**Background**

Our customer supplies finished floor-care sets to a large appliance manufacturer, which reopens prices every year. Its range lacks a set for small flats: a compact robot vacuum with twin mops, and a dock that empties it and washes and dries its mops. It sells in the middle of the market, so cost matters at every piece, but owners will compare its cleaning with larger machines. We plan 200,000 sets a year. Our plant moulds, presses, machines, casts, welds, prints, coats and assembles household goods, and has regular suppliers of textiles, castings, electronics, springs, glass, rubber and motors.

**Goals**

- Vacuum at 9,000 Pa; rating 14.4 V, 70 W.
- Travel at 0.25 m/s and work 90 minutes on the quiet setting.
- Sweep at least 40 mm beyond the body, into corners.
- Cross door sills of 12 mm.
- Leave carpets with a pile of up to 8 mm dry.
- Map rooms in the dark, and stop at stairs.
- Hold 120 ml of dust in the robot and 1.5 litres in the dock, which draws at 15 kPa.
- Hold 2 litres of clean water and 1 litre of used water in the dock.
- Let the owner clear hair, dust and dirty water without tools.

**Constraints**

- Robot: at most 320 mm across without its sweeping parts, 110 mm high and 3.2 kg.
- Dock with everything fitted: at most 360 mm wide, 440 mm deep and 430 mm high.
- The dock takes 230 V through a standard IEC 60320 appliance cord.
- Household safety to IEC 60335, also with every part removed that an owner can remove.
- Use indoors, among dust, hair, grit and mop water.

**Design reasoning**

**What has to share the floor**

Width is the first problem. Two mops, a roller and two drive wheels all want the same floor within 320 mm. I give the mops the rear: pads of 110 mm, with centres 111 mm apart. They reach 147.5 mm from the centre, 4.5 mm past the bumper rim's 143 mm radius, so the longest dimension is 290.5 mm. The 1 mm between the pads stays unwiped in a single straight pass.

The roller could lie ahead of the wheels, where it could be wider. But then the battery, four 18650 cells in a block about 37 mm high, would have to go over the mops, where the blower and the bin already fill the height. So the roller, 38 x 123 mm, lies between the wheels, with the battery and caster ahead of it. The bin sits above the reservoir and the mop motors, and the blower behind it. The deck ends at 83 mm.

For mapping in the dark I take a bought laser scanner. A camera would save the turret's 16.8 mm but needs light. With the turret the robot is 99.8 mm high. The cap slides 1.2 mm against a switch, so the robot notices when it wedges under a sofa. Four infrared sensors look for stairs.

**Wheels, sills and wet pads**

At 2.8 kg the robot weighs 27.5 N. On a 12 mm sill a 65 mm wheel has a lever of √(32.5² − 20.5²) = 25 mm, so half the weight asks for 13.7 × 0.025 = 0.34 N m. The 6 W brushless motor through 49.2:1 is rated at 0.3 N m and peaks at 0.8 N m. Two gear stages would need about 7:1 each. With 12 teeth on the pinion and module 0.8 that is a wheel of 67 mm, larger than the tyre, so there are three stages. At the peak the last mesh carries 0.8 / 0.0176 = 45 N, about 39 MPa at the tooth root (4.8 mm wide, form factor 0.3). Moist PA6 yields at about 45 MPa, so the axle gear's life at such peaks must be tested. Acetal and PA6 alternate along the train, so like never rubs on like.

The gear case is also the swing arm, of glass-filled PBT. The wheel overhangs, so from the weight its ball bearing sees 13.7 × 22.5 / 13 = 24 N, little for an 8 x 16 x 5 bearing, rated for over 500 N at rest. The wheel can drop 20 mm. A tension spring of about 7 N, 46 mm above the pivot, puts 7 × 46 / 57 = 5.6 N on the wheel, plus some of the arm's weight.

The bumper's foot is 13.7 mm above the floor. What passes under it meets a sloping nose on the bottom cover, sloping cheeks on the caster fork, and skids at the roller.

For carpets I could leave the mops in the dock, but then a flat with rugs needs two trips. Lifting whole drives would need moving seals in a wet floor. So the drive stays and the pad plate rises: a plunger slides in the hexagon bore of the mop gear, holds the plate with a magnet, and a bought lead-screw slide lifts it 9 mm. The plate then stands 1 mm under the chassis, so the screws there are countersunk. With the pads up nothing supports the robot behind its wheels; a 30 x 15 x 35 mm steel block of 0.12 kg beside the caster is there to keep the nose down. The balance with a full bin and reservoir has still to be worked out.

A pad pressed with 3 N at friction 0.7 and a mean radius of 38 mm needs 0.08 N m. A 4 mN m brushed motor through 50:1 at 55 % gives 0.11 N m at 180 rpm. The side brush needs less, but it takes the same motor, worm and case, which makes 600,000 of each a year.

The roller hangs in a glass-filled PA6 frame that floats from 1.5 mm below floor level to 4.9 mm above. Pressed with 3 N at friction 0.8 it needs 0.046 N m; 8 mN m × 7.5 × 0.85 gives 0.05, with 0.12 at peak for rugs. The rated torque leaves only about a tenth on a guessed friction, so the load must be measured, and the motor grow if it is higher. A snap-on guard lets the owner take it out.

**Dust and water, there and back**

Air goes from the roller through a rubber bellows into the bin, then through the filter to a bought blower. Its 44 mm impeller at 52,000 rpm has a tip speed of 120 m/s; 1.2 × 120² = 17 kPa, of which about half must become pressure. Bars 5.4 mm apart cover its eye when the bin is out.

The dock empties the bin through a flapped port in its side. The flap opens outward, and a plate on it stops the blower from drawing it inward.

In the dock I first think of tanks beside the bay. Three litres there, 250 deep and 430 high, add 28 mm plus walls, which just fits the width. But tanks so tall and narrow are hard to rinse. So everything stacks: bay, then dust bag and suction motor, then tanks. The robot's 99.8 mm stands under a 105 mm opening.

Dirty water could go through a pump, but hair would stop its valves. I pump air out of the dirty tank instead. The lift is 0.34 m, or 3.3 kPa, and a relief valve holds the vacuum to 8 kPa. When the tank is full, a float on a lever shuts its air port. The plastic drum alone would do so at about 0.85 litres, so a steel disc of 6.5 g lies inside it. As the port shuts, the drum's middle is 31.8 mm from the pivot. The plastic and the float's magnet then pull with 246 g mm and the disc with 6.5 × 31.8 = 207 g mm, of which the sunken foot carries 10. So 443 / 31.8 = 13.9 ml of the drum must be under water. The level then stands 45 mm above the tank's floor, and 250 cm² × 45 mm, less 75 ml for mound, ports and float, makes 1.05 litres. The magnet leaves its sensor earlier; that only warns the owner, and the dock goes on draining. The tray falls 1:50 to a strainer, and warm air dries the lifted pads.

**Making, wiring and opening it**

At this volume nearly every shape is moulded: PC-ABS for the robot's shells, ABS for the dock, and its V0 grade for the parts round the mains. Most tall walls lean 0.6°. Bumper springs and charge contacts are stamped; gaskets are die-cut. Motors, pumps, cells, sensors and bearings are bought.

The gearboxes are built aside and dropped into the chassis, followed by air and water parts, boards, top shell and bumper. The top shell's three leads are long enough to plug in with the shell beside the chassis. Leads to the arms and roller frame end in a free bend. In the dock the mains wires are sleeved, held in combs, and keep 8 mm from all others. Bin, roller, mops, tray, bag and tanks come out by hand; the battery is behind four screws.

**Against the brief**

- Robot size: met, 290.5 mm across the pads and 99.8 mm high. Mass: met by estimate, 2.8 kg.
- Dock size: met, 320 wide, 400 deep from ramp to latch, 386.5 high at the plug's tab.
- 9,000 Pa: to be tested.
- 14.4 V: met. 70 W: to be tested. The blower takes 45 W, and all drives at full load together would exceed the rating, so the controller must share out power.
- Speed: met, 0.31 m/s at 90 rpm.
- 90 minutes: to be tested. The pack's 46 Wh allow an average of 31 W.
- Sweep: met, 48 mm past the rim.
- 12 mm sills: missed. Torque suffices, but the tyre meets the edge at 51° and needs friction of about 1.2 or a tread that hooks on. The lifted pads, 9 mm up, also drag over the sill behind the wheels. The tyre needs lugs that hook on, and the pads a lift of over 13 mm (the sill's 12 plus 1 of sinking), for which the chassis floor above them and the deck must rise.
- Dry carpets: missed. The lift is 9 mm, but the pads' rear edge sinks by about 1 mm when the wheel arms reach their upper stops. That leaves 8 mm, no gap over the pile, so carpets need the higher lift too.
- Mapping and stairs: to be tested.
- Dust: met in the robot, 140 ml. Not shown in the dock: the bag is sold as 1.8 litres, but as drawn it encloses 171 × 114 × 74 mm, or 1.44 litres. It must be larger, or proved to swell enough in its chamber. 15 kPa in the dock: to be tested.
- Clean water: met, 2.2 litres below the tank's rounded shoulder alone (476 cm² × 46 mm). Used water: by estimate 1.05 litres when the float shuts the air port, only 5 % to spare, so a trial filling must confirm it. About 1.1 litres fit below the ports.
- Cleaning without tools: met for bin, roller, mops, tray, bag and tanks; missed for the side brush and the caster, which are held by screws. Both must snap in instead, and so must the caster's wheel, which a pressed pin now locks in its fork.
- IEC 60320 inlet: met. IEC 60335: to be tested.
- Washing and drying the mops, and life among dust, hair, grit and mop water: to be tested.
- Cost: not costed; parts and tools must be priced before release.

I accept two weak spots. The pads have no springs of their own and press with only about 3 N each; more would take grip from the wheels. The dirty tank fills long before the clean one is empty, so the owner empties it more often than he refills. Two others stay open. Nothing senses an empty clean tank, which needs a level sensor. A blocked bag can load the dock's front panel with 317 N (176 × 120 mm at 15 kPa), and I want its bending worked out and tested early.

The model that follows has none of these changes yet. The three misses and the dust bag hold up its release, as each serves a goal of the brief. Next:

1. Find room for the pads' travel. A floor 5 mm higher and a stroke 5 mm longer raise the lift slides by 10 mm, and under the deck they have only about 4. The robot may grow to 108 mm, if the dock's 105 mm opening grows with it.
2. Try tyres on a 12 mm sill, and see that the wheels still push while the caster stands on it. The caster runs 102.5 mm ahead of the axle and the pads end 129 mm behind it, so they dip by 12 × 129 / 102.5 = 15 mm, touch the floor despite the higher lift and take weight off the wheels. If these then slip, the lift must exceed 16 mm, with a lower slide.
3. Measure what pulls brush, caster and caster wheel out.

design.py (build123d, millimetres) builds the pieces and their assembly, and ends with product, the parts list, where each made piece names the folder of its shop programs. Its other words: bodies: what moves as one, the first standing still; joins: how the copies of a body hold; joints: a tree, each at 0 in the pose drawn; stops: copies that meet at the end of a range; couples: gears, screws, belts and cables; followers: pushed along until they touch; rolls: how it runs on the floor; springs: their two ends; cables: drawn only; order: each copy with the way it comes from, and how far; show: about six seconds of the product at work; along: threaded on before the wire is fixed; beside: lies by the product; bends: pressed aside as the other moves; yearly: how many are made in a year; spec: the ratings, loads, sizes and flows of such a product; drives: what moves each axis; tools: tool points with their payload. Part 1 of 5:

FILE: design.py
"""Compact robot vacuum with twin mops, and its wash dock. The robot faces -y; azimuths count from its front toward its left (+x)."""
import math
from functools import cache

from build123d import *


# ---- Moulding and fastening
DRAFT, SHUT_OFF = 0.6, 3.5  # of walls, and of edges along which the mould's halves shut on each other
GATE_ROOM = 0.6  # depth of the reliefs that clear the scars of gates
SHELL, WALL, THIN = 2.5, 2, 1.8
COVE = THIN / 2  # radius of the inside corners between thin walls
PILOT = {2.2: 1.75, 2.9: 2.3, 3.5: 2.8}  # by screw diameter
CLEAR = {2.2: 2.5, 2.9: 3.3, 3.5: 3.9}
BOSS = {2.2: 5.4, 2.9: 6.4, 3.5: 8}
HEAD = {2.2: (4.2, 1.8), 2.5: (5, 2.1), 2.9: (5.5, 2.4), 3: (5.6, 2.4), 3.5: (6.6, 2.9)}
PIN_SEAT, PIN_FLOOR, KNURL_SEAT = 1.98, 0.95, 2.98  # the gears' 2 mm pins stand between two blind seats; the 3 mm pins bite with a knurled end
BACKLASH, SHIFT = 0.08, 0.3  # of each gear; pinions are shifted out and their wheels in

# ---- Robot: outside
BODY_R, RIM_R, HEIGHT = 141.5, 143, 99.8
SKIRT_Z, DECK_Z, SHOULDER = 15, 83, 22
SHELL_Y, BUMPER_Y = 7, 2  # the two edges of the gap at each side
SEAM_R, LEDGE_R, LEDGE_Z, STRIP_R = 110.5, 118, 80.6, 125.5
LEDGE_FOOT, FLANGE_R = 72, 134.5  # the ledge's skirt, and the flanges behind the gaps
HANDLE_HINGE, HANDLE_LUG, HANDLE_EYE, HANDLE_PIN_X, HANDLE_OPEN = (-1.5, 76.3), (111.4, 114.4), 3.25, 102, 105  # the front strip folds up as the carrying handle
SCOOP_W, SCOOP_R, RIB_PITCH = 56, 119.5, 2.3
LID_W, LID_Y, LID_CORNER, LID_SEAT_Z = 160, (3, 72), 12, 80.5
RAMP_Y, RAMP_Z = 85.5, 79
LID_MAGNETS, MAGNET_SEAT = [(72, 40), (-72, 40)], 1.1
TURRET_Y, TURRET_R, TURRET_GAP, TURRET_FOOT_Z = -44.5, 36.5, 1.8, 73.5
TURRET_WINDOW_Z, TURRET_POST = (85.5, 95), 8  # a post's width in degrees
TURRET_TRAVEL, TURRET_GUIDE_D, TURRET_SWITCH = 1.2, 4.8, (-5.3, 77.6)  # the cap slides back against a switch
BUTTON_Y, BUTTON_X, BUTTON_D, BUTTON_STROKE, BUTTON_FOOT = -95.6, 7.3, 14, 0.25, -3.85
VENT_AZ, VENT_Y, VENT_H, VENT_Z = -119, (49, 86), 2.2, (36, 41.5, 47, 52.5)
BUMPER_LIP, BUMPER_CURL_Z, BUMPER_TRAVEL = (131, 82), 68, 3
RIM_Z, RIM_END_Y, RIM_T = (13.7, 23.5), -6, 1.6
FRONT_W, FRONT_Z, FRONT_Y, FRONT_STEPS = 53, (31, 71), -131, 7
SIDE_AZ, SIDE_W, SIDE_Y, SIDE_Z, SIDE_R, SIDE_STEPS = -68, 66, (-79.5, -24), (29.5, 56), 136, 5
BRUSH_AT, BRUSH_TURN, BRUSH_ARMS, BRUSH_ARM, BRUSH_REACH, BRUSH_DROOP = (-82, -86), 235.5, (0, 120, 240), 37, 73, 10
BRUSH_ROOT_Z, TUFT_T = 9.2, 1.4

# ---- Robot: chassis and what stands on it
FLOOR_Z, FLOOR_TOP, FRONT_R, REAR_R, WALL_TOP = 15.5, 18, 130.7, 138.5, 60
TOWERS, TOWER_Z = [(s * x, y) for x, y in ((96, -72), (124, 42.4), (43.5, 125)) for s in (1, -1)], 64
RIM_SCREW_AZ, RIM_SCREW_R, RIM_BOSS_TOP = (-84, -52, -20, 20, 52, 84), 136.3, 27
GUIDES, GUIDE_D, SENSOR_Z = [(29, -111), (-29, -111)], 6, 41
COVER_Z, COVER_SCREWS, COVER_RAMP, COVER_SKIDS = 10.5, [(-30, -50), (62, -82)], 6, (-16, 16)
LEAF_AZ, LEAF_POST_R, LEAF_R, LEAF_T, LEAF_W, LEAF_L, LEAF_BEND = 15.5, 126.8, 132.6, 0.5, 8, 43, 2
LEAF_STRIP = 10, LEAF_T, LEAF_BEND, LEAF_R - LEAF_POST_R + 5, LEAF_BEND + 1 + LEAF_W  # width, thickness, bend radius, foot, leg
FLAG_X, FLAG_Y, FLAG_Z = 46, -104, (63, 68)
BAY, BAY_ROOF, BATTERY_PLUG, BLADE_PITCH = (-21, 53, -85.2, -45.8), 52, (44, 51.5, -63, -51), 3.5
WEIGHT, WEIGHT_AT, WEIGHT_PITCH, WEIGHT_TAP, WEIGHT_DRILL = (30, 15, 35), (37, -95.7), 16, 8, 10
CASTER_Y, CASTER_TRAIL, CASTER_D, CASTER_ROOF, CASTER_TOP, CASTER_STEM, CASTER_FOOT = -107.5, 5, 20, 32, 40, 7, RIM_Z[0] + 0.3
CLIFFS, CLIFF_SIZE, CLIFF_TOP = [(46.5, -112, 22.5), (-46.5, -112, -22.5), (111, -45.5, 90), (-111, -45.5, 90)], (12, 6.6), 28
WALL_SENSOR_AZ, WALL_SENSOR_Z, WALL_SENSOR_POST = -66, 35, (-108, -66.5)
RIB_TOP, RIBS = 31, [((-72, 13.6), (56, 13.6)), ((-53, -42.4), (-22, -42.4)), ((-50, -57), (-22, -57)), ((-50, -57), (-50, -42.4)), ((54, -69), (96, -72)), ((57, -95), (52, -86)),
                     ((57, -95), (69, -110)), ((19, -108), (29, -111)), ((-19, -108), (-29, -111)), ((18, 92), (33.5, 88)), ((-18, 92), (-33.5, 88)), ((15, 108), (32, 116)),
                     ((32, 116), (43.5, 125)), ((0, 64), (0, 78.5)), ((-92, 43), (-124, 42.4))]
CARPET_AT, CARPET_D = (77, -87), 16
SPEAKER_AT, SPEAKER_D = (52, 104), 28
BOARD_Z, BOARD_T, BOARD, BOARD_HOLES = 58, 1.6, (-58, 63, -109, -35), [(-50, -57), (56.5, -69), (57, -95), (-13, -99)]
PLUGS = {"battery": (56, -56.8), "blower": (47.6, -63.2), "left wheel": (59, -82), "roller": (35, -52), "left mop": (35, -59), "pump": (39.8, -66), "left cliff": (51, -76), "left drop": (51, -83),
         "carpet": (48.5, -90), "speaker": (40, -88), "left front cliff": (39.5, -95.5), "front sensor": (-24, -104.5), "key board": (-24, -97), "right front cliff": (-34, -104.5), "side brush": (-41, -95),
         "wall": (-52.5, -95.5), "right cliff": (-52.5, -88.5), "right wheel": (-54, -78), "right drop": (-53, -66), "rear board": (-38, -52.5), "right mop": (-41.5, -60), "laser": (-43, -68),
         "left lift": (58, -41), "right lift": (-52.5, -48), "turret": (-52.5, -40.5)}  # sockets on the main board
KEY_PLUG, REAR_PLUG = (0, -89), (0, 128.2)
KEY_BOARD_Z, KEY_BOARD, KEY_HOLES, SMALL_BOARD_T = 72, (-26, 26, -104, -85), [(21.5, BUTTON_Y), (-21.5, BUTTON_Y)], 1.2
LASER_EAR_AZ, LASER_EAR_R, LASER_Z = (-45, 75, -140), 43, 66
PANEL_W, PANEL_R, PANEL_TOP, CONTACT_AZ, CONTACT_R, CONTACT_TOP, CONTACT_T, FILL_Z = 70, 139, 60, (171, 189), 133.5, 50, 0.4, 30
CONTACT_STRIP = 12, CONTACT_T, 0.8, PANEL_R - CONTACT_R + 4.5, 14
REAR_BOARD, PANEL_INSIDE = (-29, 29, 125, 135.8), 136.5

# ---- Wheel module: (u, v) lie along y and z from the axle
WHEEL_D, WHEEL_X, HUB_D, TREADS, WHEEL_HEX = 65, (103, 119), 55, 20, 6.8
AXLE_Z = WHEEL_D / 2
WHEEL_STAGES = [(0.8, 12, 44), (0.6, 12, 46), (0.5, 12, 42)]  # module, pinion, wheel, from the axle back: 49.2 to 1
MOTOR_RISE = 30  # the last stage climbs at this angle
PIVOT, ARM_RISE, ARM_DROP, PIVOT_D = (-57, -11), 0.5, 20, 4  # on a level floor the arm stands between its stops, on its spring
PIVOT_BORES = [(KNURL_SEAT, 60), (PIVOT_D - 0.02, 70), (PIVOT_D + 0.6, 106)]  # diameter, and where it begins
CASE_X, CASE_R, GEAR_ROOM = (86, 99), 21, 10.7
SECOND_GATE, THIRD_GATE, IDLER_GATE, WORM_GATE = 2.4, 2.6, 4.8, 2.4  # radii at which the gears are fed
CASE_SCREWS = [(-35, 16.5), (-35, -15), (22, 0)]
SPRING_X, SPRING_Z, SPRING_Y, SPRING_D, SPRING_WIRE = 90, 67.5, (-43, 22), 7, 0.7
HOOD_TOP, HOOD_COVE, HOOD_SCREWS = 69.7, 0.7, [(126, 16), (81.8, 17), (94, 32.8)]
DROP_TAB, DROP_SWITCH_X, DROP_SWITCH_Y, DROP_STROKE = (-45, 40.5), 97, -25.5, 2

# ---- Roller unit
ROLLER_Y, ROLLER_D, ROLLER_L, CORE_D, CHEVRON, ROLLER_HEX = -14, 38, 123, 19, 4, 10
ROLLER_Z, ROLLER_SLOT_R, BLADE_SLOT = ROLLER_D / 2, 7.2, 1.7
ROLLER_STAGES, ROLLER_MOTOR_LEAN = [(0.8, 16, 30), (0.7, 11, 44)], 25  # 7.5 to 1
TUNNEL_X, TUNNEL_R, TUNNEL_Z, SKID_Z = 65, 22.5, 7, 1.6
SAG, FLOAT = 2, 6.5  # degrees: the frame's weight presses the roller up to 1.5 into the floor, and a rug lifts it 5
LIP_Y, LIP_W, LIP_FOOT = ROLLER_Y + 16, 4.5, 0.8
LIP_L = ROLLER_L - 1
DRIVE_X, DRIVE_SCREWS = (65, 77.5), [(-25.5, 54), (11.3, 36), (-28, 12.5)]
ARM_X, LATCH_X, LATCH_Z, HOOK_Y = (57, 61), (-42, 42), 15, TUNNEL_R + 0.9
THROAT_W, THROAT_Z, THROAT_FOLD = 35, (47, 61.5), 5

# ---- Worm drive of the side brush and both mops: x runs from the output toward the motor, z from the chassis floor
WORM_MODULE, WORM_D, WORM_TEETH, WORM_X, WORM_L, WORM_Z = 0.6, 6, 20, 8.6, 11, 11.15
SPUR_STAGE = (0.6, 12, 30)  # with the worm 50 to 1
MOTOR_X, OUTPUT_HEX, WORM_SHAFT, WORM_BORE = 22, 6, 2.3, 2.28
DRIVE_MOUNTS, DRIVE_LID_SCREWS = [(-4, 13.4), (38, 25.4)], [(9, 17.2), (27, -7.4), (51, 25.4)]
MOP_X, MOP_Y, MOP_D, PAD_T, DISH_Z, BRUSH_SEAT_Z = 55.5, 74, 110, 3, 1.2, 10.6
JOURNAL_D, WORM_ROOF, MOP_BUSH_Z, MOP_GEAR_TOP = 9.88, 15.5, 14, 20
MOP_LIFT, PEG_TOP, FORK_Z, LIFT_SCREW_X, LIFT_EARS = 9, 3, (22.2, 24.6), -14.5, [(-11.5, 8.5), (-11.5, -8.5)]
LIFT_HEAD, LIFT_MOTOR_H = FORK_Z[1] + MOP_LIFT + 1.6, 23
PLUNGER_FOOT = PEG_TOP + HEAD[2.2][1]
WORM_DRIVES = [(*BRUSH_AT, -15), (MOP_X, MOP_Y, -104), (-MOP_X, MOP_Y, -104)]

# ---- Air and water
WELL, WELL_Z, BIN_PLAY, BIN_TOP, BIN_BARBS = (-64, 64, 14, 68), (43.5, 75), 0.7, 76.5, (35, 45)
WELL_EARS, FAN_EARS = [(79.5, 24.5), (-79.5, 24.5)], [(33.5, 88), (-33.5, 88), (32, 116)]
FAN_Y, FAN_R, FAN_Z, FAN_EYE, TROUGH_Z = 97, 27, (38, 56), 26, 57.5
FAN_BAR, FAN_BAR_PITCH = 1.4, 6.8
OUTLET_W, OUTLET_Z = 52, (60, 72)
EMPTY_Y, EMPTY_X, EMPTY_Z, EMPTY_EARS = (35, 60.3), (76, 108), (43.5, 63), [(71, 96), (113, 60)]
MOUTH_Y, DUCT_START, DUCT_END_R, FLAP_PLAY = (24, 58.5), WELL[1] + 1.1, 134.5, 0.3
EXHAUST_X, EXHAUST_Y, EXHAUST_TOP, EXHAUST_SCREWS, SILENCER_AZ = -32, (97, 119), 58, [(-66, 92.8), (-100, 51.5)], VENT_AZ - 1.5
TANK, TANK_TOP, TANK_SCREWS, NIPPLES = (-32, 32, 18, 62), 40, [(28, 64.5), (-28, 64.5)], [(16, 22.5), (-16, 34)]
TANK_VENT, TANK_GATE, OVERFLOW, OVERFLOW_Z = (0, 26), (0, 32), (0, 44), 37
PUMP_AT, PUMP_EARS, PUMP_PORTS, DRIPS = (93, 68), [(93, 43), (93, 93)], [(11, 5), (11, 16), (5, 16)], [(29, 77), (-29, 77)]

# ---- Dock: its origin lies on the floor under the tower, and the bay faces -y
DOCK_AT, DOCK_W, DOCK_Y, DOCK_CORNERS, DOCK_H, TOWER_H = (-450, 430), 320, (-125, 121), (38, 32), 385, 290
DOCK_WALL, DOCK_COVE, DOCK_SEAM_Y, DOCK_FOOT, SHELLS_TOP = 2.8, 1.4, -87, 2, TOWER_H - 1.5  # the deck laps over the shells, so that spills run down outside
BAY_W, BAY_Z, BAY_BACK, BAY_CORNER_Y = 300, (15, 120), 89, 35
TRAY_Y, DOCKED_Y = -88, -56.5  # the tray's front edge, and the docked robot's centre
APRON, RAMP_END_Y, RAMP_PEGS = (-150, 11.5), -275, (-90, -30, 30, 90)
RAMP_BACK_Y, RAMP_NOSE = APRON[0] - 0.4, 1.6
TOP_SCREWS, MIDDLE_SCREWS = [(0, 273.5, 7), (150, 262, 20), (-150, 262, 20)], [(150, 135.5, 20), (-150, 135.5, 20)]  # x, z, depth of the well
LOW_SCREWS = [(x, 14, 7) for x in (-133, 0, 133)]
GRILLE_X, GRILLE_Z, GRILLE_ROWS, GRILLE_SLOT = (86, 133), (62, 157), 26, 2
LABEL, HATCH, HATCH_GRIP = (-57, 57, 185, 228), (-146, -95, 201, 228), 7.5
CORD_RECESS, CORD_DEPTH, CORD_PLATE, CORD_PEGS = (-135, 73.5, 55, 140.5), 12, (-72, 72.5, 67.5, 139), [(-35, 103), (35, 103)]
INLET_POCKET, INLET_DEPTH, INLET_AT, INLET_CUT = (-132, -78, 64, 138), 22, (-103.5, 82), (20, 27.5)
LIGHT_Z, LIGHT_SIZE, LUG_X, LUG_AT = 271, (18, 4.5), 147.6, (15, 54)
PORT_X, PORT_Z, SNOUT_X, PORT_SIZE, DUCT_D, DUCT_Y, DUCT_TOP = 92, 59, 95, 48, 34, 97, 228
BLOCK_PEGS, DOCK_CONTACTS, NOZZLE_Z, BEACON_Z = [(45, 90), (-45, 90)], [(21, 58), (-21, 58)], 45, BAY_Z[0] + CONTACT_TOP + 4.5  # the beacon faces the docked robot's eyes
TANK_SHOULDER, TANK_WALL, TANK_COVE, POCKET_Z, POCKET_Y, POCKET_HALF = 46, 2.4, 1.2, 366, -61.5, (100, 108)
DIRTY, LID_HINGE, LATCH_HINGE, LATCH_W, LATCH_END_Z = (-96.5, 96.5, -40, 100), (-50, 378.5), (101, 381.5), 48, 343
MOUND, MOUND_Z, AIR_PORT, DIRT_PORT, VALVE_AT, PLUG_AT, PLUG_D = (21, 80, -20, 16), 316, (66, -2), (36, -2), (117, 60), (-130, 40), 32
LID_OPEN, LATCH_OPEN, CATCH_Z = 121.8, 163, LATCH_END_Z + 8.5
FLOAT_HINGE, FLOAT_D, FLOAT_Y, FLOAT_SWING = (20, 349), 40, 43, 25
MOUND_DOME, APRON_POCKETS, LATCH_CORNER = (28, 9), (70, 102), 8
# Inside the dock
PILOT_D, PLUG_PEG, PEG_D, GROOVE_TOP = 7, 6, 3, 3.7
BASIN_Z, TRAY_FALL, STRAINER_Y, FEED_Y, FEED_TURN, SPOUT_X, SPOUT_Z, EXHAUST_HOSE_X = 6, 1 / 50, 66, 78.5, 120, 12, 22, 100
AIR_LEGS, AIR_SLOT_Z, AIR_BAR_Z, AIR_BACK = (30, 52), (17.1, 24), 96, 100
LEVEL_AZ, LEVEL_HOLE, DOOR_SENSOR_X = 189, (-20, 95), -45
LINER_TOWERS, DRAIN_Z, LUG_PEG, LUG_PEG_PITCH = [(135, 72), (-135, 72), (62, 97)], 23, 3.2, 14
DRAIN_HOSE_D, DRAIN_BARB, DRAIN_BORE, DRAIN_BARB_Y, DRAIN_HOLE_X, STRAINER_D, STRAINER_H = 10, 8.4, 6.2, 80, 1.6, 9, 4  # the barbs take a silicone hose 7 x 10
CHAMBER, CHAMBER_MOUTH = (-80, 128, -112, -15), (-64, 112, 140, 260)
CHAMBER_GATE, DIRTY_GATE = [(sum(box[:2]) / 2, sum(box[2:]) / 2) for box in (CHAMBER, DIRTY)]  # both are fed in the middle of the floor
CHAMBER_FEET, CHAMBER_EARS = [(x, y) for x in (-62, 110) for y in (-100, -27)], [(x, y) for x in (-85, 133) for y in (-95, -50)]
SUCTION_AT, SUCTION_SEAT_Y, HOUSING_D, HOUSING_END = (-5, 205), -12, 122, 100
HOUSING_SCREWS = [(SUCTION_AT[0] + 67 * math.cos(math.radians(a)), SUCTION_AT[1] + 67 * math.sin(math.radians(a))) for a in (45, 135, 225, 315)]
SUPPLY_AT, SUPPLY_HOLES = (-120, -62), [(x, y) for x in (-138, -102) for y in (-100, -24)]
SUPPLY_COVER, SUPPLY_COVER_TOP, SUPPLY_COVER_SCREWS = (-147, -93, -109, -14), 170, [(-90.8, -90), (-90.8, -30)]
SUPPLY_COVER_PEG, FIN_X, FIN_Y = (-130, -111.5), 152, -75
MAINS_D, MAINS_SLOTS, MOTOR_SLOTS, COMB_Z = 3, (-141, -136, -131), (-111, -106), 163
DOCK_BOARD, DOCK_BOARD_HOLES = (-153, -80, -8, 58), [(x, y) for x in (-148, -85) for y in (-3, 53)]
DOCK_PLUGS = {"supply": (-122, -3), "water pump": (-84, 7), "air pump": (-84, 17), "valve": (-84, 28.5), "dryer": (-84, 40.5), "contacts": (-96, 53.5), "beacon": (-107, 53.5), "tray level": (-119, 53.5),
              "tank": (-130, 53.5), "door": (-148.5, 20), "lamp": (-148.5, 9)}
DOCK_PUMPS, DIVERTER_AT, DRYER_AT, MOUNT_Z, GROMMET_D = [(132, 24), (92, 24)], (55, 42), (-56, 82.5), 131, 4.6
DOCK_FEET = [(x, y) for x in (-135, 135) for y in (-120, 85)]


# ---- Sketches and features that many pieces share
CUT, KEEP, ASIDE = Mode.SUBTRACT, Mode.INTERSECT, Mode.PRIVATE
FOOT = (Align.CENTER, Align.CENTER, Align.MIN)
LEAN = math.tan(math.radians(DRAFT))
SIDES = (1, -1)


def polar(r, angle, centre=(0, 0)):
    return centre[0] + r * math.cos(math.radians(angle)), centre[1] + r * math.sin(math.radians(angle))


def around(r, azimuth, centre=(0, 0)):
    return polar(r, azimuth - 90, centre)


def facing(azimuth):
    """An upright plane through the centre that looks outward at this azimuth."""
    return Plane((0, 0, 0), x_dir=(*polar(1, azimuth), 0), z_dir=(*around(1, azimuth), 0))


def rect(x0, x1, y0, y1, r=0, grow=0):
    with BuildSketch() as sketch:
        with Locations(((x0 + x1) / 2, (y0 + y1) / 2)):
            size = abs(x1 - x0) + 2 * grow, abs(y1 - y0) + 2 * grow
            RectangleRounded(*size, r + grow) if r and r + grow > 0 else Rectangle(*size)
    return sketch.sketch


def disc(d, x=0, y=0):
    with BuildSketch() as sketch:
        with Locations((x, y)):
            Circle(d / 2)
    return sketch.sketch


def discs(d, places):
    return [disc(d, *place) for place in places]


def flatted(d):
    """A shaft's section with a flat 0.5 deep."""
    return disc(d) & rect(-d, d / 2 - 0.5, -d, d)


def hexagon(across):
    with BuildSketch() as sketch:
        RegularPolygon(across / 2, 6, major_radius=False)
    return sketch.sketch


def outline(*corners):
    """A polygon through (x, y) or (x, y, corner radius)."""
    with BuildSketch() as sketch:
        Polygon(*[c[:2] for c in corners], align=None)
        for x, y, r in (c for c in corners if len(c) > 2):
            fillet(sketch.vertices().sort_by_distance((x, y, 0))[0], r)
    return sketch.sketch


def belt(*wheels, grow=0):
    """The outline of a belt laid anticlockwise round circles (x, y, r)."""
    wheels = [(x, y, r + grow) for x, y, r in wheels]
    pairs = list(zip(wheels, wheels[1:] + wheels[:1]))
    leave = [math.degrees(math.atan2(b[1] - a[1], b[0] - a[0]) - math.acos((a[2] - b[2]) / math.dist(a[:2], b[:2]))) for a, b in pairs]
    with BuildSketch() as sketch:
        with BuildLine():
            for k, (a, b) in enumerate(pairs):
                wrap = (leave[k] - leave[k - 1]) % 360
                ThreePointArc(*[polar(a[2], leave[k] - wrap * part, a) for part in (1, 0.5, 0)])
                Line(polar(a[2], leave[k], a), polar(b[2], leave[k], b))
        make_face()
    return sketch.sketch


def rib(start, end, thickness=1.5):
    return belt((*start, thickness / 2), (*end, thickness / 2))


def sector(inner, outer, start, end):
    """Part of a ring between two azimuths."""
    with BuildSketch() as sketch:
        with BuildLine():
            for r in (inner, outer):
                ThreePointArc(around(r, start), around(r, (start + end) / 2), around(r, end))
            for azimuth in (start, end):
                Line(around(inner, azimuth), around(outer, azimuth))
        make_face()
    return sketch.sketch


def teeth(module, count, shift, backlash=BACKLASH):
    """A 20 degree involute gear with a tooth on +x."""
    angle = math.radians(20)
    base, root, tip = module * count / 2 * math.cos(angle), module * (count / 2 - 1.25 + shift), module * (count / 2 + 1 + shift)
    involute = lambda a: math.tan(a) - a
    half = lambda r: math.degrees((math.pi / 2 + 2 * shift * math.tan(angle) - backlash / module) / count + involute(angle) - involute(math.acos(min(base / r, 1))))
    start = max(base, root)
    edges = []
    for k in range(count):
        at = 360 * k / count
        for side in SIDES:
            edges.append(Edge.make_three_point_arc(*[polar(r, at + side * half(r)) for r in (start, 0.6 * start + 0.4 * tip, tip)]))
            if root < start:
                edges.append(Edge.make_line(polar(root, at + side * half(start)), polar(start, at + side * half(start))))
        edges.append(Edge.make_line(polar(tip, at - half(tip)), polar(tip, at + half(tip))))
        edges.append(Edge.make_line(polar(root, at + half(start)), polar(root, at + 360 / count - half(start))))
    return Face(Wire(edges))


def prism(sketches, start, end, mode=Mode.ADD, on=Plane.XY, draft=DRAFT):
    """Extrudes sketches from one level of a plane to another; the draft narrows them on the way."""
    way = on.z_dir * (end - start)
    solids = [Solid.extrude(on.offset(start) * f, way) for sketch in (sketches if isinstance(sketches, list) else [sketches]) for f in sketch.faces()]
    if draft:
        root = Plane(on.offset(start).origin, z_dir=way)
        solids = [s.draft([f for f in s.faces() if abs(f.normal_at().dot(on.z_dir)) < 0.5], root, draft) for s in solids]
    if mode != ASIDE:
        add(solids, mode=mode)
    return solids[0] if len(solids) == 1 else Compound(solids)


def tub(sketch, start, end, r, mode=Mode.ADD, on=Plane.XY, draft=DRAFT):
    """The same with its far edges rounded."""
    solid = prism(sketch, start, end, ASIDE, on, draft)
    solid = solid.fillet(r, solid.faces().sort_by(Axis(on.origin, on.z_dir * (end - start)))[-1].edges())
    if mode != ASIDE:
        add(solid, mode=mode)
    return solid


def inside_corners(shape, shortest=0):
    """The edges along which two faces of a shape meet in a sharp hollow corner."""
    normals = {}
    for face in shape.faces():
        for edge in (e for e in face.edges() if e.length > shortest):
            normals.setdefault(edge, []).append(face.normal_at(edge @ 0.5))
    return ShapeList(edge for edge, n in normals.items() if len(n) == 2 and n[0].get_angle(n[1]) > 30 and shape.is_inside(edge @ 0.5 + (n[0] - n[1]) * 0.05))


def slab(sketches, start, end, mode=Mode.ADD, on=Plane.XY):
    """A prism without draft, for low walls and bought parts."""
    return prism(sketches, start, end, mode, on, 0)


def turned(profile, mode=Mode.ADD, span=(0, 360), at=(0, 0)):
    """Revolves an (r, z) sketch about an upright axis, between two azimuths."""
    plane = Plane((*at, 0), x_dir=(*around(1, span[0]), 0), z_dir=(*around(1, span[0] - 90), 0))
    return revolve(plane * profile.faces()[0], Axis((*at, 0), (0, 0, 1)), span[1] - span[0], mode=mode)


def bosses(places, root, end, screw=2.9, depth=None, on=Plane.XY):
    """Screw bosses, each with a pilot hole from its free end."""
    prism(discs(BOSS[screw], places), root, end, on=on)
    prism(discs(PILOT[screw], places), end, end + math.copysign(depth or abs(end - root), root - end), CUT, on)


def posts(places, floor, top, screw=2.9):
    """Tall bosses on a floor (its underside), cored from below."""
    prism(discs(BOSS[screw] + 0.6, places), floor + 1, top)
    prism(discs(BOSS[screw] - 2.4, places), floor, top - 9, CUT)
    prism(discs(PILOT[screw], places), top, top - 9, CUT)


def bearing_seat(d, mouth, floor, at=(0, 0)):
    """A bore that grips over its last 2.9."""
    land = floor + math.copysign(2.9, mouth - floor)
    turned(outline((0, mouth), (d / 2 + 0.15, mouth), (d / 2, land), (d / 2, floor), (0, floor)), CUT, at=at)


def hood(x0, x1, y0, y1, z0, z1, r):
    """A drafted block whose two far edges along x are rounded."""
    with BuildPart() as part:
        prism(rect(x0, x1, y0, y1), z0, z1)
        fillet(part.edges().group_by(Axis.Z)[-1 if z1 > z0 else 0].filter_by(Axis.X), r)
    return part.part


def mirrored(piece, plane):
    with BuildPart() as part:
        add(piece)
        mirror(about=plane, mode=Mode.REPLACE)
    return part.part


def ring(bore, outside, height):
    with BuildPart() as part:
        Cylinder(outside / 2, height, align=FOOT)
        Hole(bore / 2)
    return part.part


def distance(stage):
    return stage[0] * (stage[1] + stage[2]) / 2


def meshing(turn, count, mate, toward):
    """How a gear of mate teeth stands, in the direction toward, beside one of count teeth that stands at turn."""
    return toward + 180 + 180 / mate - (turn - toward) * count / mate


# ---- Standard parts
@cache
def make_screw(d, length):
    across, high = HEAD[d]
    point = (0.3, 0.3) if d in (2.5, 3) else (0.4 * d, 0.8 * d)
    with BuildPart() as part:
        turned(outline((0, -length), (d / 2 - point[0], -length), (d / 2, point[1] - length), (d / 2, 0), (across / 2, 0), (across / 2, 0.55 * high), (across / 3, high), (0, high)))
        slab([rect(-0.45 * d, 0.45 * d, -0.12 * d, 0.12 * d), rect(-0.12 * d, 0.12 * d, -0.45 * d, 0.45 * d)], high, 0.4 * high, CUT)
    return part.part


def make_sunk_screw(d, length):
    r = HEAD[d][0] / 2
    with BuildPart() as part:
        turned(outline((0, -length), (0.1 * d, -length), (d / 2, 0.8 * d - length), (d / 2, d / 2 - r - 0.3), (r, -0.3), (r, 0), (0, 0)))
        slab([rect(-0.45 * d, 0.45 * d, -0.12 * d, 0.12 * d), rect(-0.12 * d, 0.12 * d, -0.45 * d, 0.45 * d)], 0, -1.3, CUT)
    return part.part


@cache
def make_pin(d, length):
    with BuildPart() as part:
        Cylinder(d / 2, length, align=FOOT)
        chamfer(part.edges().filter_by(GeomType.CIRCLE), d / 10)
    return part.part


@cache
def make_knurled_pin(d, length):
    """Its last 3 mm have a straight knurl, which bites 0.1 into the plastic; only the grooves are drawn"""
    with BuildPart() as part:
        add(make_pin(d, length))
        slab([Rot(0, 0, a) * outline((d / 2 - 0.1, 0), (d / 2 + 0.1, -0.15), (d / 2 + 0.1, 0.15)) for a in range(0, 360, 30)], length - 3, length, CUT)
    return part.part


def make_inner_ring(bore, outside, width):
    return ring(bore, bore + (outside - bore) / 3, width)


def make_outer_ring(bore, outside, width):
    return ring(bore + (outside - bore) / 3 + 0.1, outside, width)


def make_magnet(d, height):
    with BuildPart() as part:
        Cylinder(d / 2, height, align=FOOT)
        chamfer(part.edges().filter_by(GeomType.CIRCLE), 0.15)
    return part.part


def motor_can(d, length, boss, shaft, tabs=0, flats=None, screws=0):
    """A small motor's can behind z = 0, with end cap, terminals and tapped front."""
    with BuildPart() as part:
        for less, z0, z1 in ((0, 0, 5.5 - length), (1, 5.5 - length, -length)):
            with BuildSketch(Plane.XY.offset(z0)):
                Circle((d - less) / 2)
                Rectangle(d + 1, (flats or d + 1) - less, mode=KEEP)
            extrude(amount=z1 - z0)
        fillet(part.faces().sort_by(Axis.Z)[-1].edges(), 0.8)
        slab(disc(boss), 0, 2)
        if tabs:
            slab(disc(8), -length, -length - tabs / 2)
            slab([rect(s * d / 3 - 0.2, s * d / 3 + 0.2, -1.2, 1.2) for s in SIDES], -length, -length - tabs)
        slab(disc(shaft + 0.04), 2, -10, CUT)
        if screws:
            slab(discs(2.5, [(screws, 0), (-screws, 0)]), 0, -5, CUT)
    return part.part


def make_motor_shaft(d, out, flat=0):
    with BuildPart() as part:
        slab(disc(d), -9.9, out)
        chamfer(part.edges().group_by(Axis.Z)[-1], 0.2)
        if flat:
            slab(rect(d / 2 - 0.5, d, -d, d), out - flat, out, CUT)
    return part.part

# ---- Robot: shells and covers
LASER_EARS = [around(LASER_EAR_R, a, (0, TURRET_Y)) for a in LASER_EAR_AZ]
RIM_SCREWS = [around(RIM_SCREW_R, a) for a in RIM_SCREW_AZ]
CONTACTS = [around(CONTACT_R, a) for a in CONTACT_AZ]


def side_radius(z):
    return BODY_R - (z - SKIRT_Z) * LEAN


@cache
def shell_body(inset=0):
    """The body's round outside, or what lies this far inside it."""
    top = DECK_Z - inset
    with BuildPart() as part:
        turned(outline((0, SKIRT_Z), (BODY_R - inset, SKIRT_Z), (side_radius(top) - inset, top, SHOULDER - inset), (0, top)))
    return part.part


@cache
def bumper_room():
    """What the top shell leaves free for the strip and the bumper."""
    with BuildPart() as part:
        turned(outline((LEDGE_R + 0.7, 0), (160, 0), (160, 90), (SEAM_R, 90), (SEAM_R, LEDGE_Z), (LEDGE_R, LEDGE_Z)))
        prism([rect(s * (SEAM_R + 0.1), s * 150, HANDLE_HINGE[0] - 4.7, 20) for s in SIDES], LEDGE_Z + 0.5, 0, draft=SHUT_OFF)  # the handle's ends swing down here
        prism(rect(-170, 170, -170, SHELL_Y + 0.3), 90, 0, KEEP)
    return part.part


def shell_mouth():
    """The open front under the ledge, between the flanges at the wall's ends."""
    return prism(disc(2 * FLANGE_R), SKIRT_Z, LEDGE_FOOT, ASIDE, draft=SHUT_OFF)


def panel_notch():
    return prism(rect(-PANEL_W / 2 - 0.2, PANEL_W / 2 + 0.2, 128, 170), SKIRT_Z, PANEL_TOP + 0.2, ASIDE)


def ribbed(width, y0, z0, y1, z1):
    """All that lies above a slope whose fine ribs run along y."""
    count = round(width / RIB_PITCH / 2)
    wave = [((k + dx) * RIB_PITCH, z0 + dz) for k in range(-count, count) for dx, dz in ((0, 0), (0.5, -0.5))]
    profile = outline(*wave, (count * RIB_PITCH, z0), (count * RIB_PITCH, z0 + 12), (-count * RIB_PITCH, z0 + 12))
    return extrude(Plane.XZ.offset(-y0) * profile.faces()[0], amount=math.hypot(y1 - y0, z1 - z0), dir=(0, y1 - y0, z1 - z0), mode=ASIDE)


def button_oval(grow=0):
    return belt((-BUTTON_X, BUTTON_Y, BUTTON_D / 2), (BUTTON_X, BUTTON_Y, BUTTON_D / 2), grow=grow)


def vents():
    return [rect(*VENT_Y, z - VENT_H / 2, z + VENT_H / 2, 1) for z in VENT_Z]


def dust_outlet():
    return rect(EMPTY_X[0] + THIN, EMPTY_X[1] - THIN, EMPTY_Z[0] + THIN, EMPTY_Z[1] - 1, 3)


def deck_ribs():
    front = [rib((s * 46, y), (s * x, y), 1.1) for s in SIDES for x, y in ((70, -78), (100, -32), (105, -8))]
    sides = [rib((s * 88, -56), (s * 88, 76), 1.1) for s in SIDES] + [rib((s * 88, y), (s * x, y), 1.1) for s in SIDES for x, y in ((115, 25), (104, 56))]
    return front + sides + [rib((s * 42, 90), (s * 42, 110), 1.1) for s in SIDES] + [rib((-70, 94), (70, 94), 1.1)]


def make_top_shell():
    under = DECK_Z - SHELL
    seat = -LID_W / 2, LID_W / 2, *LID_Y, LID_CORNER
    ramp = -LID_W / 2, LID_W / 2, LID_Y[1] - 28, RAMP_Y, LID_CORNER
    with BuildPart() as inside:  # ribs and bosses
        turned(outline((SEAM_R - WALL, DECK_Z), (SEAM_R - WALL, LEDGE_Z - WALL), (LEDGE_R - WALL, LEDGE_Z - WALL), (LEDGE_R - 1.7, LEDGE_FOOT), (LEDGE_R + 1, LEDGE_FOOT), (LEDGE_R + 1, DECK_Z)), span=(-93, 93))
        add([prism(rect(s * 130, s * 145, SHELL_Y - 2, SHELL_Y + 2.6), DECK_Z, SKIRT_Z, ASIDE) - shell_mouth() for s in SIDES])
        prism([rect(s * (SEAM_R - WALL), s * 135, SHELL_Y, SHELL_Y + 2.4) for s in SIDES], DECK_Z, LEDGE_FOOT)
        slab(rect(*seat, grow=THIN), DECK_Z, LID_SEAT_Z - THIN)
        slab(discs(9, LID_MAGNETS), LID_SEAT_Z, LID_SEAT_Z - MAGNET_SEAT - 1.4)
        add(slab(rect(*ramp, grow=THIN), DECK_Z, 70, ASIDE) & slab(outline((LID_Y[1] - 5, DECK_Z), (LID_Y[1] - 5, LID_SEAT_Z - THIN), (LID_Y[1] - 2, RAMP_Z - WALL), (LID_Y[1], RAMP_Z - WALL), (RAMP_Y + 2, under), (RAMP_Y + 2, DECK_Z)), -90, 90, ASIDE, Plane.YZ))
        bosses(TOWERS[2:], DECK_Z, TOWER_Z, depth=11)
        prism(discs(BOSS[2.9], LASER_EARS), DECK_Z, TURRET_FOOT_Z + 1.7)
        slab(discs(TURRET_GUIDE_D, LASER_EARS), TURRET_FOOT_Z + 1.7, TURRET_FOOT_Z)  # the turret cap slides on these
        prism(discs(PILOT[2.9], LASER_EARS), TURRET_FOOT_Z, DECK_Z - 1.3, CUT)
        slab([rect(x, x + 1.2, TURRET_SWITCH[0], LID_Y[0] - 1) for x in (-DROP_PLUNGER_Z - 1.3, 12.9 - DROP_PLUNGER_Z)], under + 0.5, under - 2)  # ribs beside the turret switch
        add([hinge_lug(HANDLE_HINGE, DECK_Z - 1, s * x0, s * x1) for s in SIDES for x0, x1 in ((102.6, 104.8), (SEAM_R - 2.2, SEAM_R + 1))])
        bosses(KEY_HOLES, DECK_Z, KEY_BOARD_Z + SMALL_BOARD_T, 2.2, 7.5)
        add(shell_body(WALL / 2), mode=KEEP)
    with BuildPart() as part:
        add(shell_body())
        add(shell_body(SHELL), mode=CUT)
        add(inside.part)
        add(bumper_room(), mode=CUT)
        add(panel_notch(), mode=CUT)
        bosses(TOWERS[:2], LEDGE_Z, TOWER_Z, depth=11)
        slab(rect(*seat), DECK_Z, LID_SEAT_Z, CUT)
        slab(discs(6.1, LID_MAGNETS), LID_SEAT_Z, LID_SEAT_Z - MAGNET_SEAT, CUT)
        add(slab(rect(*ramp), DECK_Z, 70, ASIDE) & ribbed(LID_W + 4, LID_Y[1] - 1, RAMP_Z + 0.3, RAMP_Y + 1, DECK_Z + 0.2), mode=CUT)
        slab(outline((0, LID_Y[1] + 3), (2.5, LID_Y[1] + 7), (-2.5, LID_Y[1] + 7)), RAMP_Z, RAMP_Z + 2.6)  # pointer at the finger's place
        slab(rect(*WELL, 6, grow=-1.5), DECK_Z, 76, CUT)
        slab([disc(2 * (TURRET_R + TURRET_GAP), 0, TURRET_Y), button_oval(0.2)], DECK_Z, under, CUT)
        for s in SIDES:  # for the handle's pins
            slab(disc(KNURL_SEAT, *HANDLE_HINGE), s * HANDLE_PIN_X, s * 112, CUT, Plane.YZ)
        slab(vents(), -100, -150, CUT, Plane.YZ)
        slab(dust_outlet(), -125, -80, CUT, Plane.XZ)
        slab(deck_ribs(), under + 0.5, under - 3)
    return part.part


def make_front_strip():
    """The carrying handle. It lies on the shell's ledge, and raised it leans past its centre on the deck's edge."""
    with BuildPart() as part:
        turned(outline((SEAM_R + 0.5, LEDGE_Z), (STRIP_R - WALL, LEDGE_Z), (STRIP_R - THIN, 78), (STRIP_R, 78), (STRIP_R - 0.1, DECK_Z, 2.5), (SEAM_R + 0.5, DECK_Z)), span=(-95, 95))
        slab(rect(-150, 150, BUMPER_Y + 1, 30), 70, 90, CUT)
        slab(sector(LEDGE_R + 0.6, STRIP_R - 1, -15, 15), LEDGE_Z, 78)
        prism(sector(STRIP_R - THIN, STRIP_R, -82, 82), 78, 70)  # a deep skirt stiffens it
        with BuildPart(mode=ASIDE) as scoop:
            turned(outline((SCOOP_R, DECK_Z + 0.1), (SCOOP_R + 1.5, DECK_Z - 1.7, 3), (STRIP_R + 1, DECK_Z - 2.8), (STRIP_R + 1, DECK_Z + 0.1)), span=(-20, 20))
            slab(rect(-SCOOP_W / 2, SCOOP_W / 2, -140, -100), 70, 90, KEEP)
        add(scoop.part, mode=CUT)
        groove = outline((SCOOP_R + 0.3, DECK_Z + 0.1), (SCOOP_R + 1.2, DECK_Z - 2), (STRIP_R + 1, DECK_Z - 3.3), (STRIP_R + 1, DECK_Z + 0.1))
        step = math.degrees(RIB_PITCH / STRIP_R)
        add([turned(groove, ASIDE, ((k - 0.22) * step, (k + 0.22) * step)) for k in range(-11, 12)], mode=CUT)
        for s in SIDES:
            add(hinge_lug(HANDLE_HINGE, LEDGE_Z, s * HANDLE_LUG[0], s * HANDLE_LUG[1]))
            slab(disc(HANDLE_EYE, *HANDLE_HINGE), s * SEAM_R, s * LEDGE_R, CUT, Plane.YZ)
    return part.part


def make_bin_lid():
    with BuildPart() as part:
        slab(rect(-LID_W / 2, LID_W / 2, *LID_Y, LID_CORNER, grow=-0.4), LID_SEAT_Z, DECK_Z)
        fillet(part.edges().group_by(Axis.Z)[-1], 0.6)
        slab(rect(*WELL, 6, grow=-1.8), LID_SEAT_Z, LID_SEAT_Z - 1.8)  # locating rib
        slab(rect(*WELL, 6, grow=-3), LID_SEAT_Z, LID_SEAT_Z - 1.8, CUT)
        slab(discs(6.1, LID_MAGNETS), LID_SEAT_Z, LID_SEAT_Z + MAGNET_SEAT, CUT)
    return part.part


def turret_window(azimuth, inner=30, outer=42):
    with BuildPart() as part:
        half = 60 - TURRET_POST / 2
        turned(rect(inner, outer, *TURRET_WINDOW_Z), span=(azimuth - half, azimuth + half))
        fillet([e for e in part.edges().filter_by(GeomType.LINE) if abs(e.tangent_at().Z) < 0.1], 2.5)
    return part.part

def make_turret_cap():
    foot = TURRET_R + (HEIGHT - TURRET_FOOT_Z) * LEAN
    ears = [around(LASER_EAR_R, a) for a in LASER_EAR_AZ]
    with BuildPart() as part:
        slab([belt((*ear, 5.4), (*around(30, a), 6)) for ear, a in zip(ears, LASER_EAR_AZ)], TURRET_FOOT_Z, TURRET_FOOT_Z + 1.5)
        turned(outline((0, TURRET_FOOT_Z), (foot, TURRET_FOOT_Z), (TURRET_R, HEIGHT, 1.8), (0, HEIGHT)))
        prism(disc(2 * (foot - 2.2)), TURRET_FOOT_Z, HEIGHT - THIN, CUT)
        add([turret_window(a) for a in (0, 120, 240)], mode=CUT)
        slab([belt((x, y - TURRET_TRAVEL + 0.15, TURRET_GUIDE_D / 2), (x, y - 0.15, TURRET_GUIDE_D / 2), grow=0.15) for x, y in ears], TURRET_FOOT_Z, TURRET_FOOT_Z + 1.5, CUT)
    return part.part


def make_button():
    """One half of the oval, about its switch; z = 0 is the deck."""
    r = BUTTON_D / 2
    with BuildPart() as part:
        for grow, z0, z1 in ((0, BUTTON_FOOT + 1, 0), (1, BUTTON_FOOT, BUTTON_FOOT + 1)):
            with BuildSketch(mode=ASIDE) as plan:
                Circle(r + grow)
                Rectangle(BUTTON_X - 0.15, 2 * (r + grow), align=(Align.MAX, Align.CENTER))
                add(rect(-20, 0.15 - BUTTON_X, -20, 20), mode=CUT)
            prism(plan.sketch, z0, z1, draft=0 if grow else DRAFT)
        chamfer(part.edges().group_by(Axis.Z)[-1], 0.3)
        prism(disc(11), BUTTON_FOOT, -1.6, CUT)
        prism(disc(5.6), -1.6, -6.2)
        slab(disc(3.45), -6.2, -4.8, CUT)
    return part.part


@cache
def bumper_body(inset=0):
    """The bumper's outside as a whole ring, or what lies this far inside it."""
    r = side_radius(BUMPER_CURL_Z)
    run, rise = r - BUMPER_LIP[0], BUMPER_LIP[1] - BUMPER_CURL_Z
    curl = (run * run + rise * rise) / (2 * run)
    sweep, centre = math.degrees(math.asin(rise / curl)), (r - curl, BUMPER_CURL_Z)
    arc = [polar(curl - inset, sweep * part, centre) for part in (0, 0.5, 1)]
    with BuildSketch() as profile:
        with BuildLine():
            ThreePointArc(*arc)
            Polyline(arc[2], (0, arc[2][1]), (0, RIM_Z[0]), (side_radius(RIM_Z[0]) - inset, RIM_Z[0]), arc[0])
        make_face()
    with BuildPart() as part:
        turned(profile.sketch)
    return part.part


def rim_room():
    end = lambda z: RIM_END_Y + (RIM_Z[0] - z) * math.tan(math.radians(SHUT_OFF))
    return slab(outline((-170, 0), (end(0), 0), (end(RIM_Z[1]), RIM_Z[1], 6), (-170, RIM_Z[1])), -170, 170, ASIDE, Plane.YZ)


def rim_body():
    low, top = RIM_Z
    return turned(outline((0, low), (141.6, low), (142.4, low + 1), (RIM_R, top - 1), (RIM_R - 0.8, top), (0, top)), ASIDE)


def front_opening(step):
    part = step / (FRONT_STEPS - 1)
    half = FRONT_W / 2 - 3.5 * part
    return -half, half, FRONT_Z[0] + 6.5 * part, FRONT_Z[1] - 1.2 * part, 7 - 0.6 * part


@cache
def front_recess():
    with BuildPart() as part:
        for step in range(FRONT_STEPS):
            slab(rect(*front_opening(step)), 160 if step == 0 else 142, -FRONT_Y + 1.2 * (FRONT_STEPS - 1 - step), on=Plane.XZ)
    return part.part


def side_opening(less):
    return rect(SIDE_Y[0] + 2 * less, SIDE_Y[1] - less, SIDE_Z[0] + 3.5 * less, SIDE_Z[1] - 0.6 * less, 3.5)


@cache
def side_recess():
    with BuildPart() as part:
        for step in range(SIDE_STEPS):
            less = step / (SIDE_STEPS - 1)
            add(slab(side_opening(less), -100, -160, ASIDE, Plane.YZ) - slab(disc(2 * (SIDE_R + 4.2 * (1 - less))), 0, 90, ASIDE))
    return part.part


def make_bumper():
    with BuildPart() as inside:
        loft([Plane.XZ.offset(140) * rect(*front_opening(0), grow=2.6).faces()[0], Plane.XZ.offset(-FRONT_Y) * rect(*front_opening(FRONT_STEPS - 1), grow=2).faces()[0]])
        collar = turned(outline((141, SIDE_Z[0] - 2.4), (SIDE_R, SIDE_Z[0] + 1.5), (SIDE_R, SIDE_Z[1] + 1.6), (141, SIDE_Z[1] + 2.4)), ASIDE, (-90, -45))
        add(collar & slab(outline((-150, -18), (-109.5, -18), (-108, -95), (-150, -95)), 0, 90, ASIDE))
        prism([rect(s * FLAG_X - 0.9, s * FLAG_X + 0.9, *FLAG_Z) for s in SIDES], 135, -FLAG_Y, on=Plane.XZ)  # flags for the light gates
        prism([rect(s * 125.5, s * 142, WALL_TOP + 0.2, WALL_TOP + 2.6) for s in SIDES], 66, 8, on=Plane.XZ, draft=0.5)  # fins that ride on the chassis wall
        add(bumper_body(WALL / 2), mode=KEEP)
    with BuildPart() as part:
        add(bumper_body())
        add(bumper_body(SHELL), mode=CUT)
        slab(disc(2 * BUMPER_LIP[0]), 70, 90, CUT)
        slab(rect(-150, 150, BUMPER_Y, 150), 0, 90, CUT)
        add(rim_room(), mode=CUT)
        add(inside.part)
        add([front_recess(), side_recess()], mode=CUT)
        slab([belt((*around(RIM_SCREW_R, a), BOSS[2.2] / 2), (*around(138.4, a), 2.2)) for a in RIM_SCREW_AZ], RIM_BOSS_TOP, RIM_Z[1] + 0.5)
        bosses(RIM_SCREWS, RIM_Z[1] + 0.5, RIM_Z[0] + RIM_T, 2.2, 9.5)
    return part.part


def make_bumper_rim():
    low, top = RIM_Z
    with BuildPart() as part:
        add(rim_body())
        turned(outline((0, low), (132, low), (132, low + RIM_T), (139.8, low + RIM_T), (140.4, top), (0, top)), CUT)
        add(rim_room(), mode=KEEP)
        for x, y in GUIDES:  # tongues that slide between chassis and bottom cover
            slab(rect(x - 7, x + 7, -133, y + 7, 2), low, low + RIM_T)
            slab(belt((x, y - BUMPER_TRAVEL + 0.25, GUIDE_D / 2 + 0.25), (x, y - 0.25, GUIDE_D / 2 + 0.25)), low, low + RIM_T, CUT)
        slab([rect(s * 124, s * 135, -30, -20, 2) for s in SIDES], low, low + RIM_T)
        slab(discs(CLEAR[2.2], RIM_SCREWS), low, low + RIM_T, CUT)
    return part.part


def make_front_window():
    with BuildPart() as part:
        slab(rect(*front_opening(FRONT_STEPS - 1), grow=2), 0, -1.4)
    return part.part


def make_side_window():
    with BuildPart() as part:
        turned(rect(SIDE_R - 1.4, SIDE_R, SIDE_Z[0] + 1.5, SIDE_Z[1] + 1.4), span=(-15, 15))
        slab(rect(-SIDE_W / 2, SIDE_W / 2, -150, -100), 0, 90, KEEP)
    return part.part


def panel_windows():
    contacts = [rect(x - 5, x + 5, CONTACT_TOP - 12, CONTACT_TOP - 2, 1.5) for x, _ in CONTACTS]
    return contacts + [rect(-10, 10, CONTACT_TOP + 1, CONTACT_TOP + 8, 1.5), disc(9.1, 0, FILL_Z)]


def make_rear_panel():
    """Carries the charge contacts, the docking eyes and the fill valve"""
    with BuildPart() as part:
        prism(sector(PANEL_R + 0.2, BODY_R, 160, 200) & rect(-PANEL_W / 2, PANEL_W / 2, 100, 150), SKIRT_Z, PANEL_TOP)
        prism([belt((*around(CONTACT_R + 1, a), 1.1), (*around(139.2, a), 1.1)) for a in CONTACT_AZ], FLOOR_TOP, 32)
        bosses(CONTACTS, FLOOR_TOP, CONTACT_TOP, depth=15)
        prism(discs(PILOT[2.9], CONTACTS), FLOOR_TOP, FLOOR_TOP + 15, CUT)
        slab(panel_windows(), -145, -PANEL_INSIDE, CUT, Plane.XZ)
    return part.part


# ---- Robot: chassis and its fittings
PIVOT_Y, PIVOT_Z = PIVOT[0], AXLE_Z + PIVOT[1]
LEAF_POSTS = [around(LEAF_POST_R, s * LEAF_AZ) for s in SIDES]
HOOD_HOLES = [(s * x, y) for s in SIDES for x, y in HOOD_SCREWS]
WORM_PLACES = [Pos(x, y, FLOOR_TOP) * Rot(0, 0, turn) for x, y, turn in WORM_DRIVES]
MOUNT_HOLES = [tuple((place * Pos(*hole)).position)[:2] for place in WORM_PLACES for hole in DRIVE_MOUNTS]
SUNK_HOLES = MOUNT_HOLES + EXHAUST_SCREWS + TANK_SCREWS  # their heads lie flush, clear of the lifted mops
WEIGHT_HOLES = [(s * WEIGHT_PITCH / 2, 0) for s in SIDES]
WEIGHT_SCREWS = [(WEIGHT_AT[0] + x, WEIGHT_AT[1]) for x, _ in WEIGHT_HOLES]
BLADES = [(BAY[1] - 4, sum(BATTERY_PLUG[2:]) / 2 + k * BLADE_PITCH) for k in (-1, 0, 1)]
BAY_MIDDLE = (BAY[0] + BAY[1]) / 2, (BAY[2] + BAY[3]) / 2


def cliff_outline(grow=0):
    return rect(-CLIFF_SIZE[0] / 2, CLIFF_SIZE[0] / 2, -CLIFF_SIZE[1] / 2, CLIFF_SIZE[1] / 2, 1, grow)


def make_chassis():
    caster, fan = (0, CASTER_Y), (0, FAN_Y)
    cliffs = lambda grow: [Pos(x, y) * Rot(0, 0, turn) * cliff_outline(grow) for x, y, turn in CLIFFS]
    with BuildPart() as part:
        with BuildSketch(Plane.XY.offset(FLOOR_Z)):
            Circle(REAR_R)
            add(rect(-150, 150, -150, SHELL_Y + 3), mode=CUT)
            Circle(FRONT_R)
            add(disc(27, *BRUSH_AT))
        extrude(amount=FLOOR_TOP - FLOOR_Z)
        # front wall, open for the two sensors and the side brush drive, and rear wall, open for the dust outlet and the vents
        prism(sector(FRONT_R - 2.35, FRONT_R - 0.05, -93, 93), FLOOR_TOP, WALL_TOP)
        prism(rect(-28, 28, -140, -120), WALL_TOP, 30, CUT)
        prism(rect(-15, 15, -140, -120), 30, FLOOR_TOP, CUT)
        prism(Rot(0, 0, WALL_SENSOR_AZ) * rect(-10.6, 21, -135, -122), WALL_TOP, WALL_SENSOR_Z, CUT)
        prism(disc(28, *BRUSH_AT), WALL_TOP, FLOOR_TOP, CUT)
        prism([sector(REAR_R - 2.6, REAR_R - 0.1, a, a + 50) for a in (113, 197)], FLOOR_TOP, WALL_TOP - 3)
        prism(sector(130, 145, 126, 149), WALL_TOP, FLOOR_TOP, CUT)
        prism(sector(130, 145, 226, 252), WALL_TOP, RIB_TOP, CUT)
        prism([rib(*ends) for ends in RIBS], FLOOR_TOP, RIB_TOP)
        prism([Rot(0, 0, s * LEAF_AZ) * rect(s * 3.2, s * 5.4, LEAF_T - LEAF_R - 0.25, 1.5 - FRONT_R) for s in SIDES], FLOOR_Z, WALL_TOP - 4)  # keep the bumper's springs from turning
        # battery bay and caster socket, both open below
        prism([rect(*BAY, 3, grow=WALL), disc(40.6, *caster), rect(-8, 8, BAY[2] - 6, BAY[2])], FLOOR_TOP, CASTER_ROOF + WALL)
        prism(rect(*BAY, 3, grow=WALL - 16 * LEAN), CASTER_ROOF + WALL, BAY_ROOF + WALL)
        prism(rect(*BAY, 3), FLOOR_Z, BAY_ROOF, CUT)
        prism([rect(x - 1.2, x + 1.2, y - 0.9, y + 0.9) for x in BAY[:2] for y in (BAY[2] + 10, BAY[3] - 20)], BAY_ROOF, 28)  # ribs that centre the battery
        prism(disc(36.6, *caster), FLOOR_Z, CASTER_ROOF, CUT)
        prism(disc(CASTER_STEM + 4, *caster), CASTER_ROOF + 1, CASTER_TOP)
        prism(disc(CASTER_STEM + 0.4, *caster), CASTER_TOP, CASTER_ROOF, CUT)
        slab(rect(*BATTERY_PLUG, 1), BAY_ROOF, BAY_ROOF + WALL, CUT)
        # screw wells for the top shell, and posts
        prism(discs(11, TOWERS), FLOOR_TOP, TOWER_Z)
        prism(discs(7.4, TOWERS), FLOOR_Z, TOWER_Z - WALL, CUT)
        slab(discs(CLEAR[2.9], TOWERS), TOWER_Z - WALL, TOWER_Z, CUT)
        posts(WELL_EARS + FAN_EARS, FLOOR_Z, WELL_Z[1] - WALL)
        posts(EMPTY_EARS, FLOOR_Z, EMPTY_Z[1] - WALL)
        posts(BOARD_HOLES[:3], FLOOR_Z, BOARD_Z)
        posts(BOARD_HOLES[3:], CASTER_ROOF, BOARD_Z)
        posts(LEAF_POSTS, FLOOR_Z, WALL_TOP)
        posts([WALL_SENSOR_POST], FLOOR_Z, WALL_SENSOR_Z)
        bosses(GUIDES, FLOOR_TOP, SENSOR_Z, depth=12)
        bosses(PUMP_EARS, FLOOR_TOP, FLOOR_TOP + 8, depth=10)
        prism(discs(BOSS[2.9], COVER_SCREWS), FLOOR_TOP, FLOOR_TOP + 9)
        prism(discs(PILOT[2.9], GUIDES + COVER_SCREWS), FLOOR_Z, FLOOR_TOP + 7.4, CUT)
        # pockets and seats
        prism(cliffs(1.6) + [disc(CARPET_D + 3.2, *CARPET_AT)], FLOOR_TOP, CLIFF_TOP)
        prism(cliffs(0) + [disc(CARPET_D + 0.2, *CARPET_AT)], CLIFF_TOP, FLOOR_Z, CUT)
        prism([disc(SPEAKER_D + 3.4, *SPEAKER_AT), disc(39, *fan)], FLOOR_TOP, FLOOR_TOP + 6)
        prism([disc(SPEAKER_D + 0.4, *SPEAKER_AT), disc(35.4, *fan)], FLOOR_TOP + 6, FLOOR_TOP, CUT)
        gate_pocket(7, TANK_GATE, FLOOR_TOP)
        # lugs for the pins of the wheel arms and the roller frame
        for s in SIDES:
            prism([rect(s * a, s * b, PIVOT_Y - 4.6, PIVOT_Y + 4.6) for a, b in ((81.7, 85.7), (101.3, 105.3), (ARM_X[1] + 0.2, ARM_X[1] + 4.2))], FLOOR_TOP, PIVOT_Z + 4.2)
            for d, x in PIVOT_BORES:
                slab(disc(d, PIVOT_Y, PIVOT_Z), s * x, s * REAR_R, CUT, Plane.YZ)
        # openings in the floor
        wheels = [outline(*[(s * x, y) for x, y in ((85.7, -66), (101.3, -66), (101.3, -43), (103.4, -43), (103.4, -34.6), (121.1, -34.6), (121.1, 34.6), (102.4, 34.6), (102.4, 28.1), (85.7, 28.1))]) for s in SIDES]
        slab(wheels + [rect(-74, 82, ROLLER_Y - 27, ROLLER_Y + 26.4, 2)] + discs(17.3, [d[:2] for d in WORM_DRIVES]), FLOOR_Z, FLOOR_TOP, CUT)
        grille = discs(5.5, [SPEAKER_AT] + [polar(8, a, SPEAKER_AT) for a in range(0, 360, 60)])
        slab(discs(CLEAR[2.9], HOOD_HOLES + SUNK_HOLES + CONTACTS + WEIGHT_SCREWS) + discs(4, DRIPS + [OVERFLOW]) + grille, FLOOR_Z, FLOOR_TOP, CUT)
        add(from_below(turned(outline((0, 0), (3.05, 0), (1.45, -1.6), (0, -1.6)), ASIDE), SUNK_HOLES, FLOOR_Z), mode=CUT)
    return part.part


def make_bottom_cover():
    """A sill that passes under the bumper meets its sloping nose; two skids carry the roller guard over it."""
    top, r, back, guard = COVER_Z + SHELL, FRONT_R - 2, -43, TUNNEL_Z - THIN
    with BuildPart() as part:
        turned(outline((0, COVER_Z), (r - COVER_RAMP, COVER_Z), (r, top), (r, RIM_Z[0] - 0.1), (r - COVER_RAMP / 2, RIM_Z[0] - 0.1), (r - COVER_RAMP + 1, top), (0, top)), span=(-80, 80))
        slab(rect(-140, 140, back, 10), 0, FLOOR_Z, CUT)
        notches = [rect(s * 83, s * 140, -68, 0, 3) for s in SIDES] + [disc(38, 0, CASTER_Y), rect(-12, 12, -140, CASTER_Y), disc(34, *BRUSH_AT), disc(CARPET_D, *CARPET_AT)]
        slab(notches + [Pos(x, y) * Rot(0, 0, turn) * cliff_outline(0.5) for x, y, turn in CLIFFS[:2]] + [rect(-140, BRUSH_AT[0], -140, 0)], 0, FLOOR_Z, CUT)
        skid = slab(outline((back - 26, COVER_Z), (back - 6, guard), (back - 3.5, guard), (back - 0.5, COVER_Z)), -40, 40, ASIDE, Plane.YZ)
        add([skid & prism(rect(x - 0.9, x + 0.9, back - 30, back), COVER_Z, 0, ASIDE) for x in COVER_SKIDS])
        prism([rect(*BAY, 3, grow=1.4) - rect(*BAY, 3) - disc(39, 0, CASTER_Y)] + discs(GUIDE_D, GUIDES + COVER_SCREWS), top, FLOOR_Z)
        slab([rect(x - 5, x + 5, y - 7, y - 4.5) for x, y in GUIDES], top, RIM_Z[0] - 0.1)  # the rim's tongues ride on these
        prism(discs(CLEAR[2.9], GUIDES + COVER_SCREWS), FLOOR_Z, COVER_Z, CUT)
    return part.part
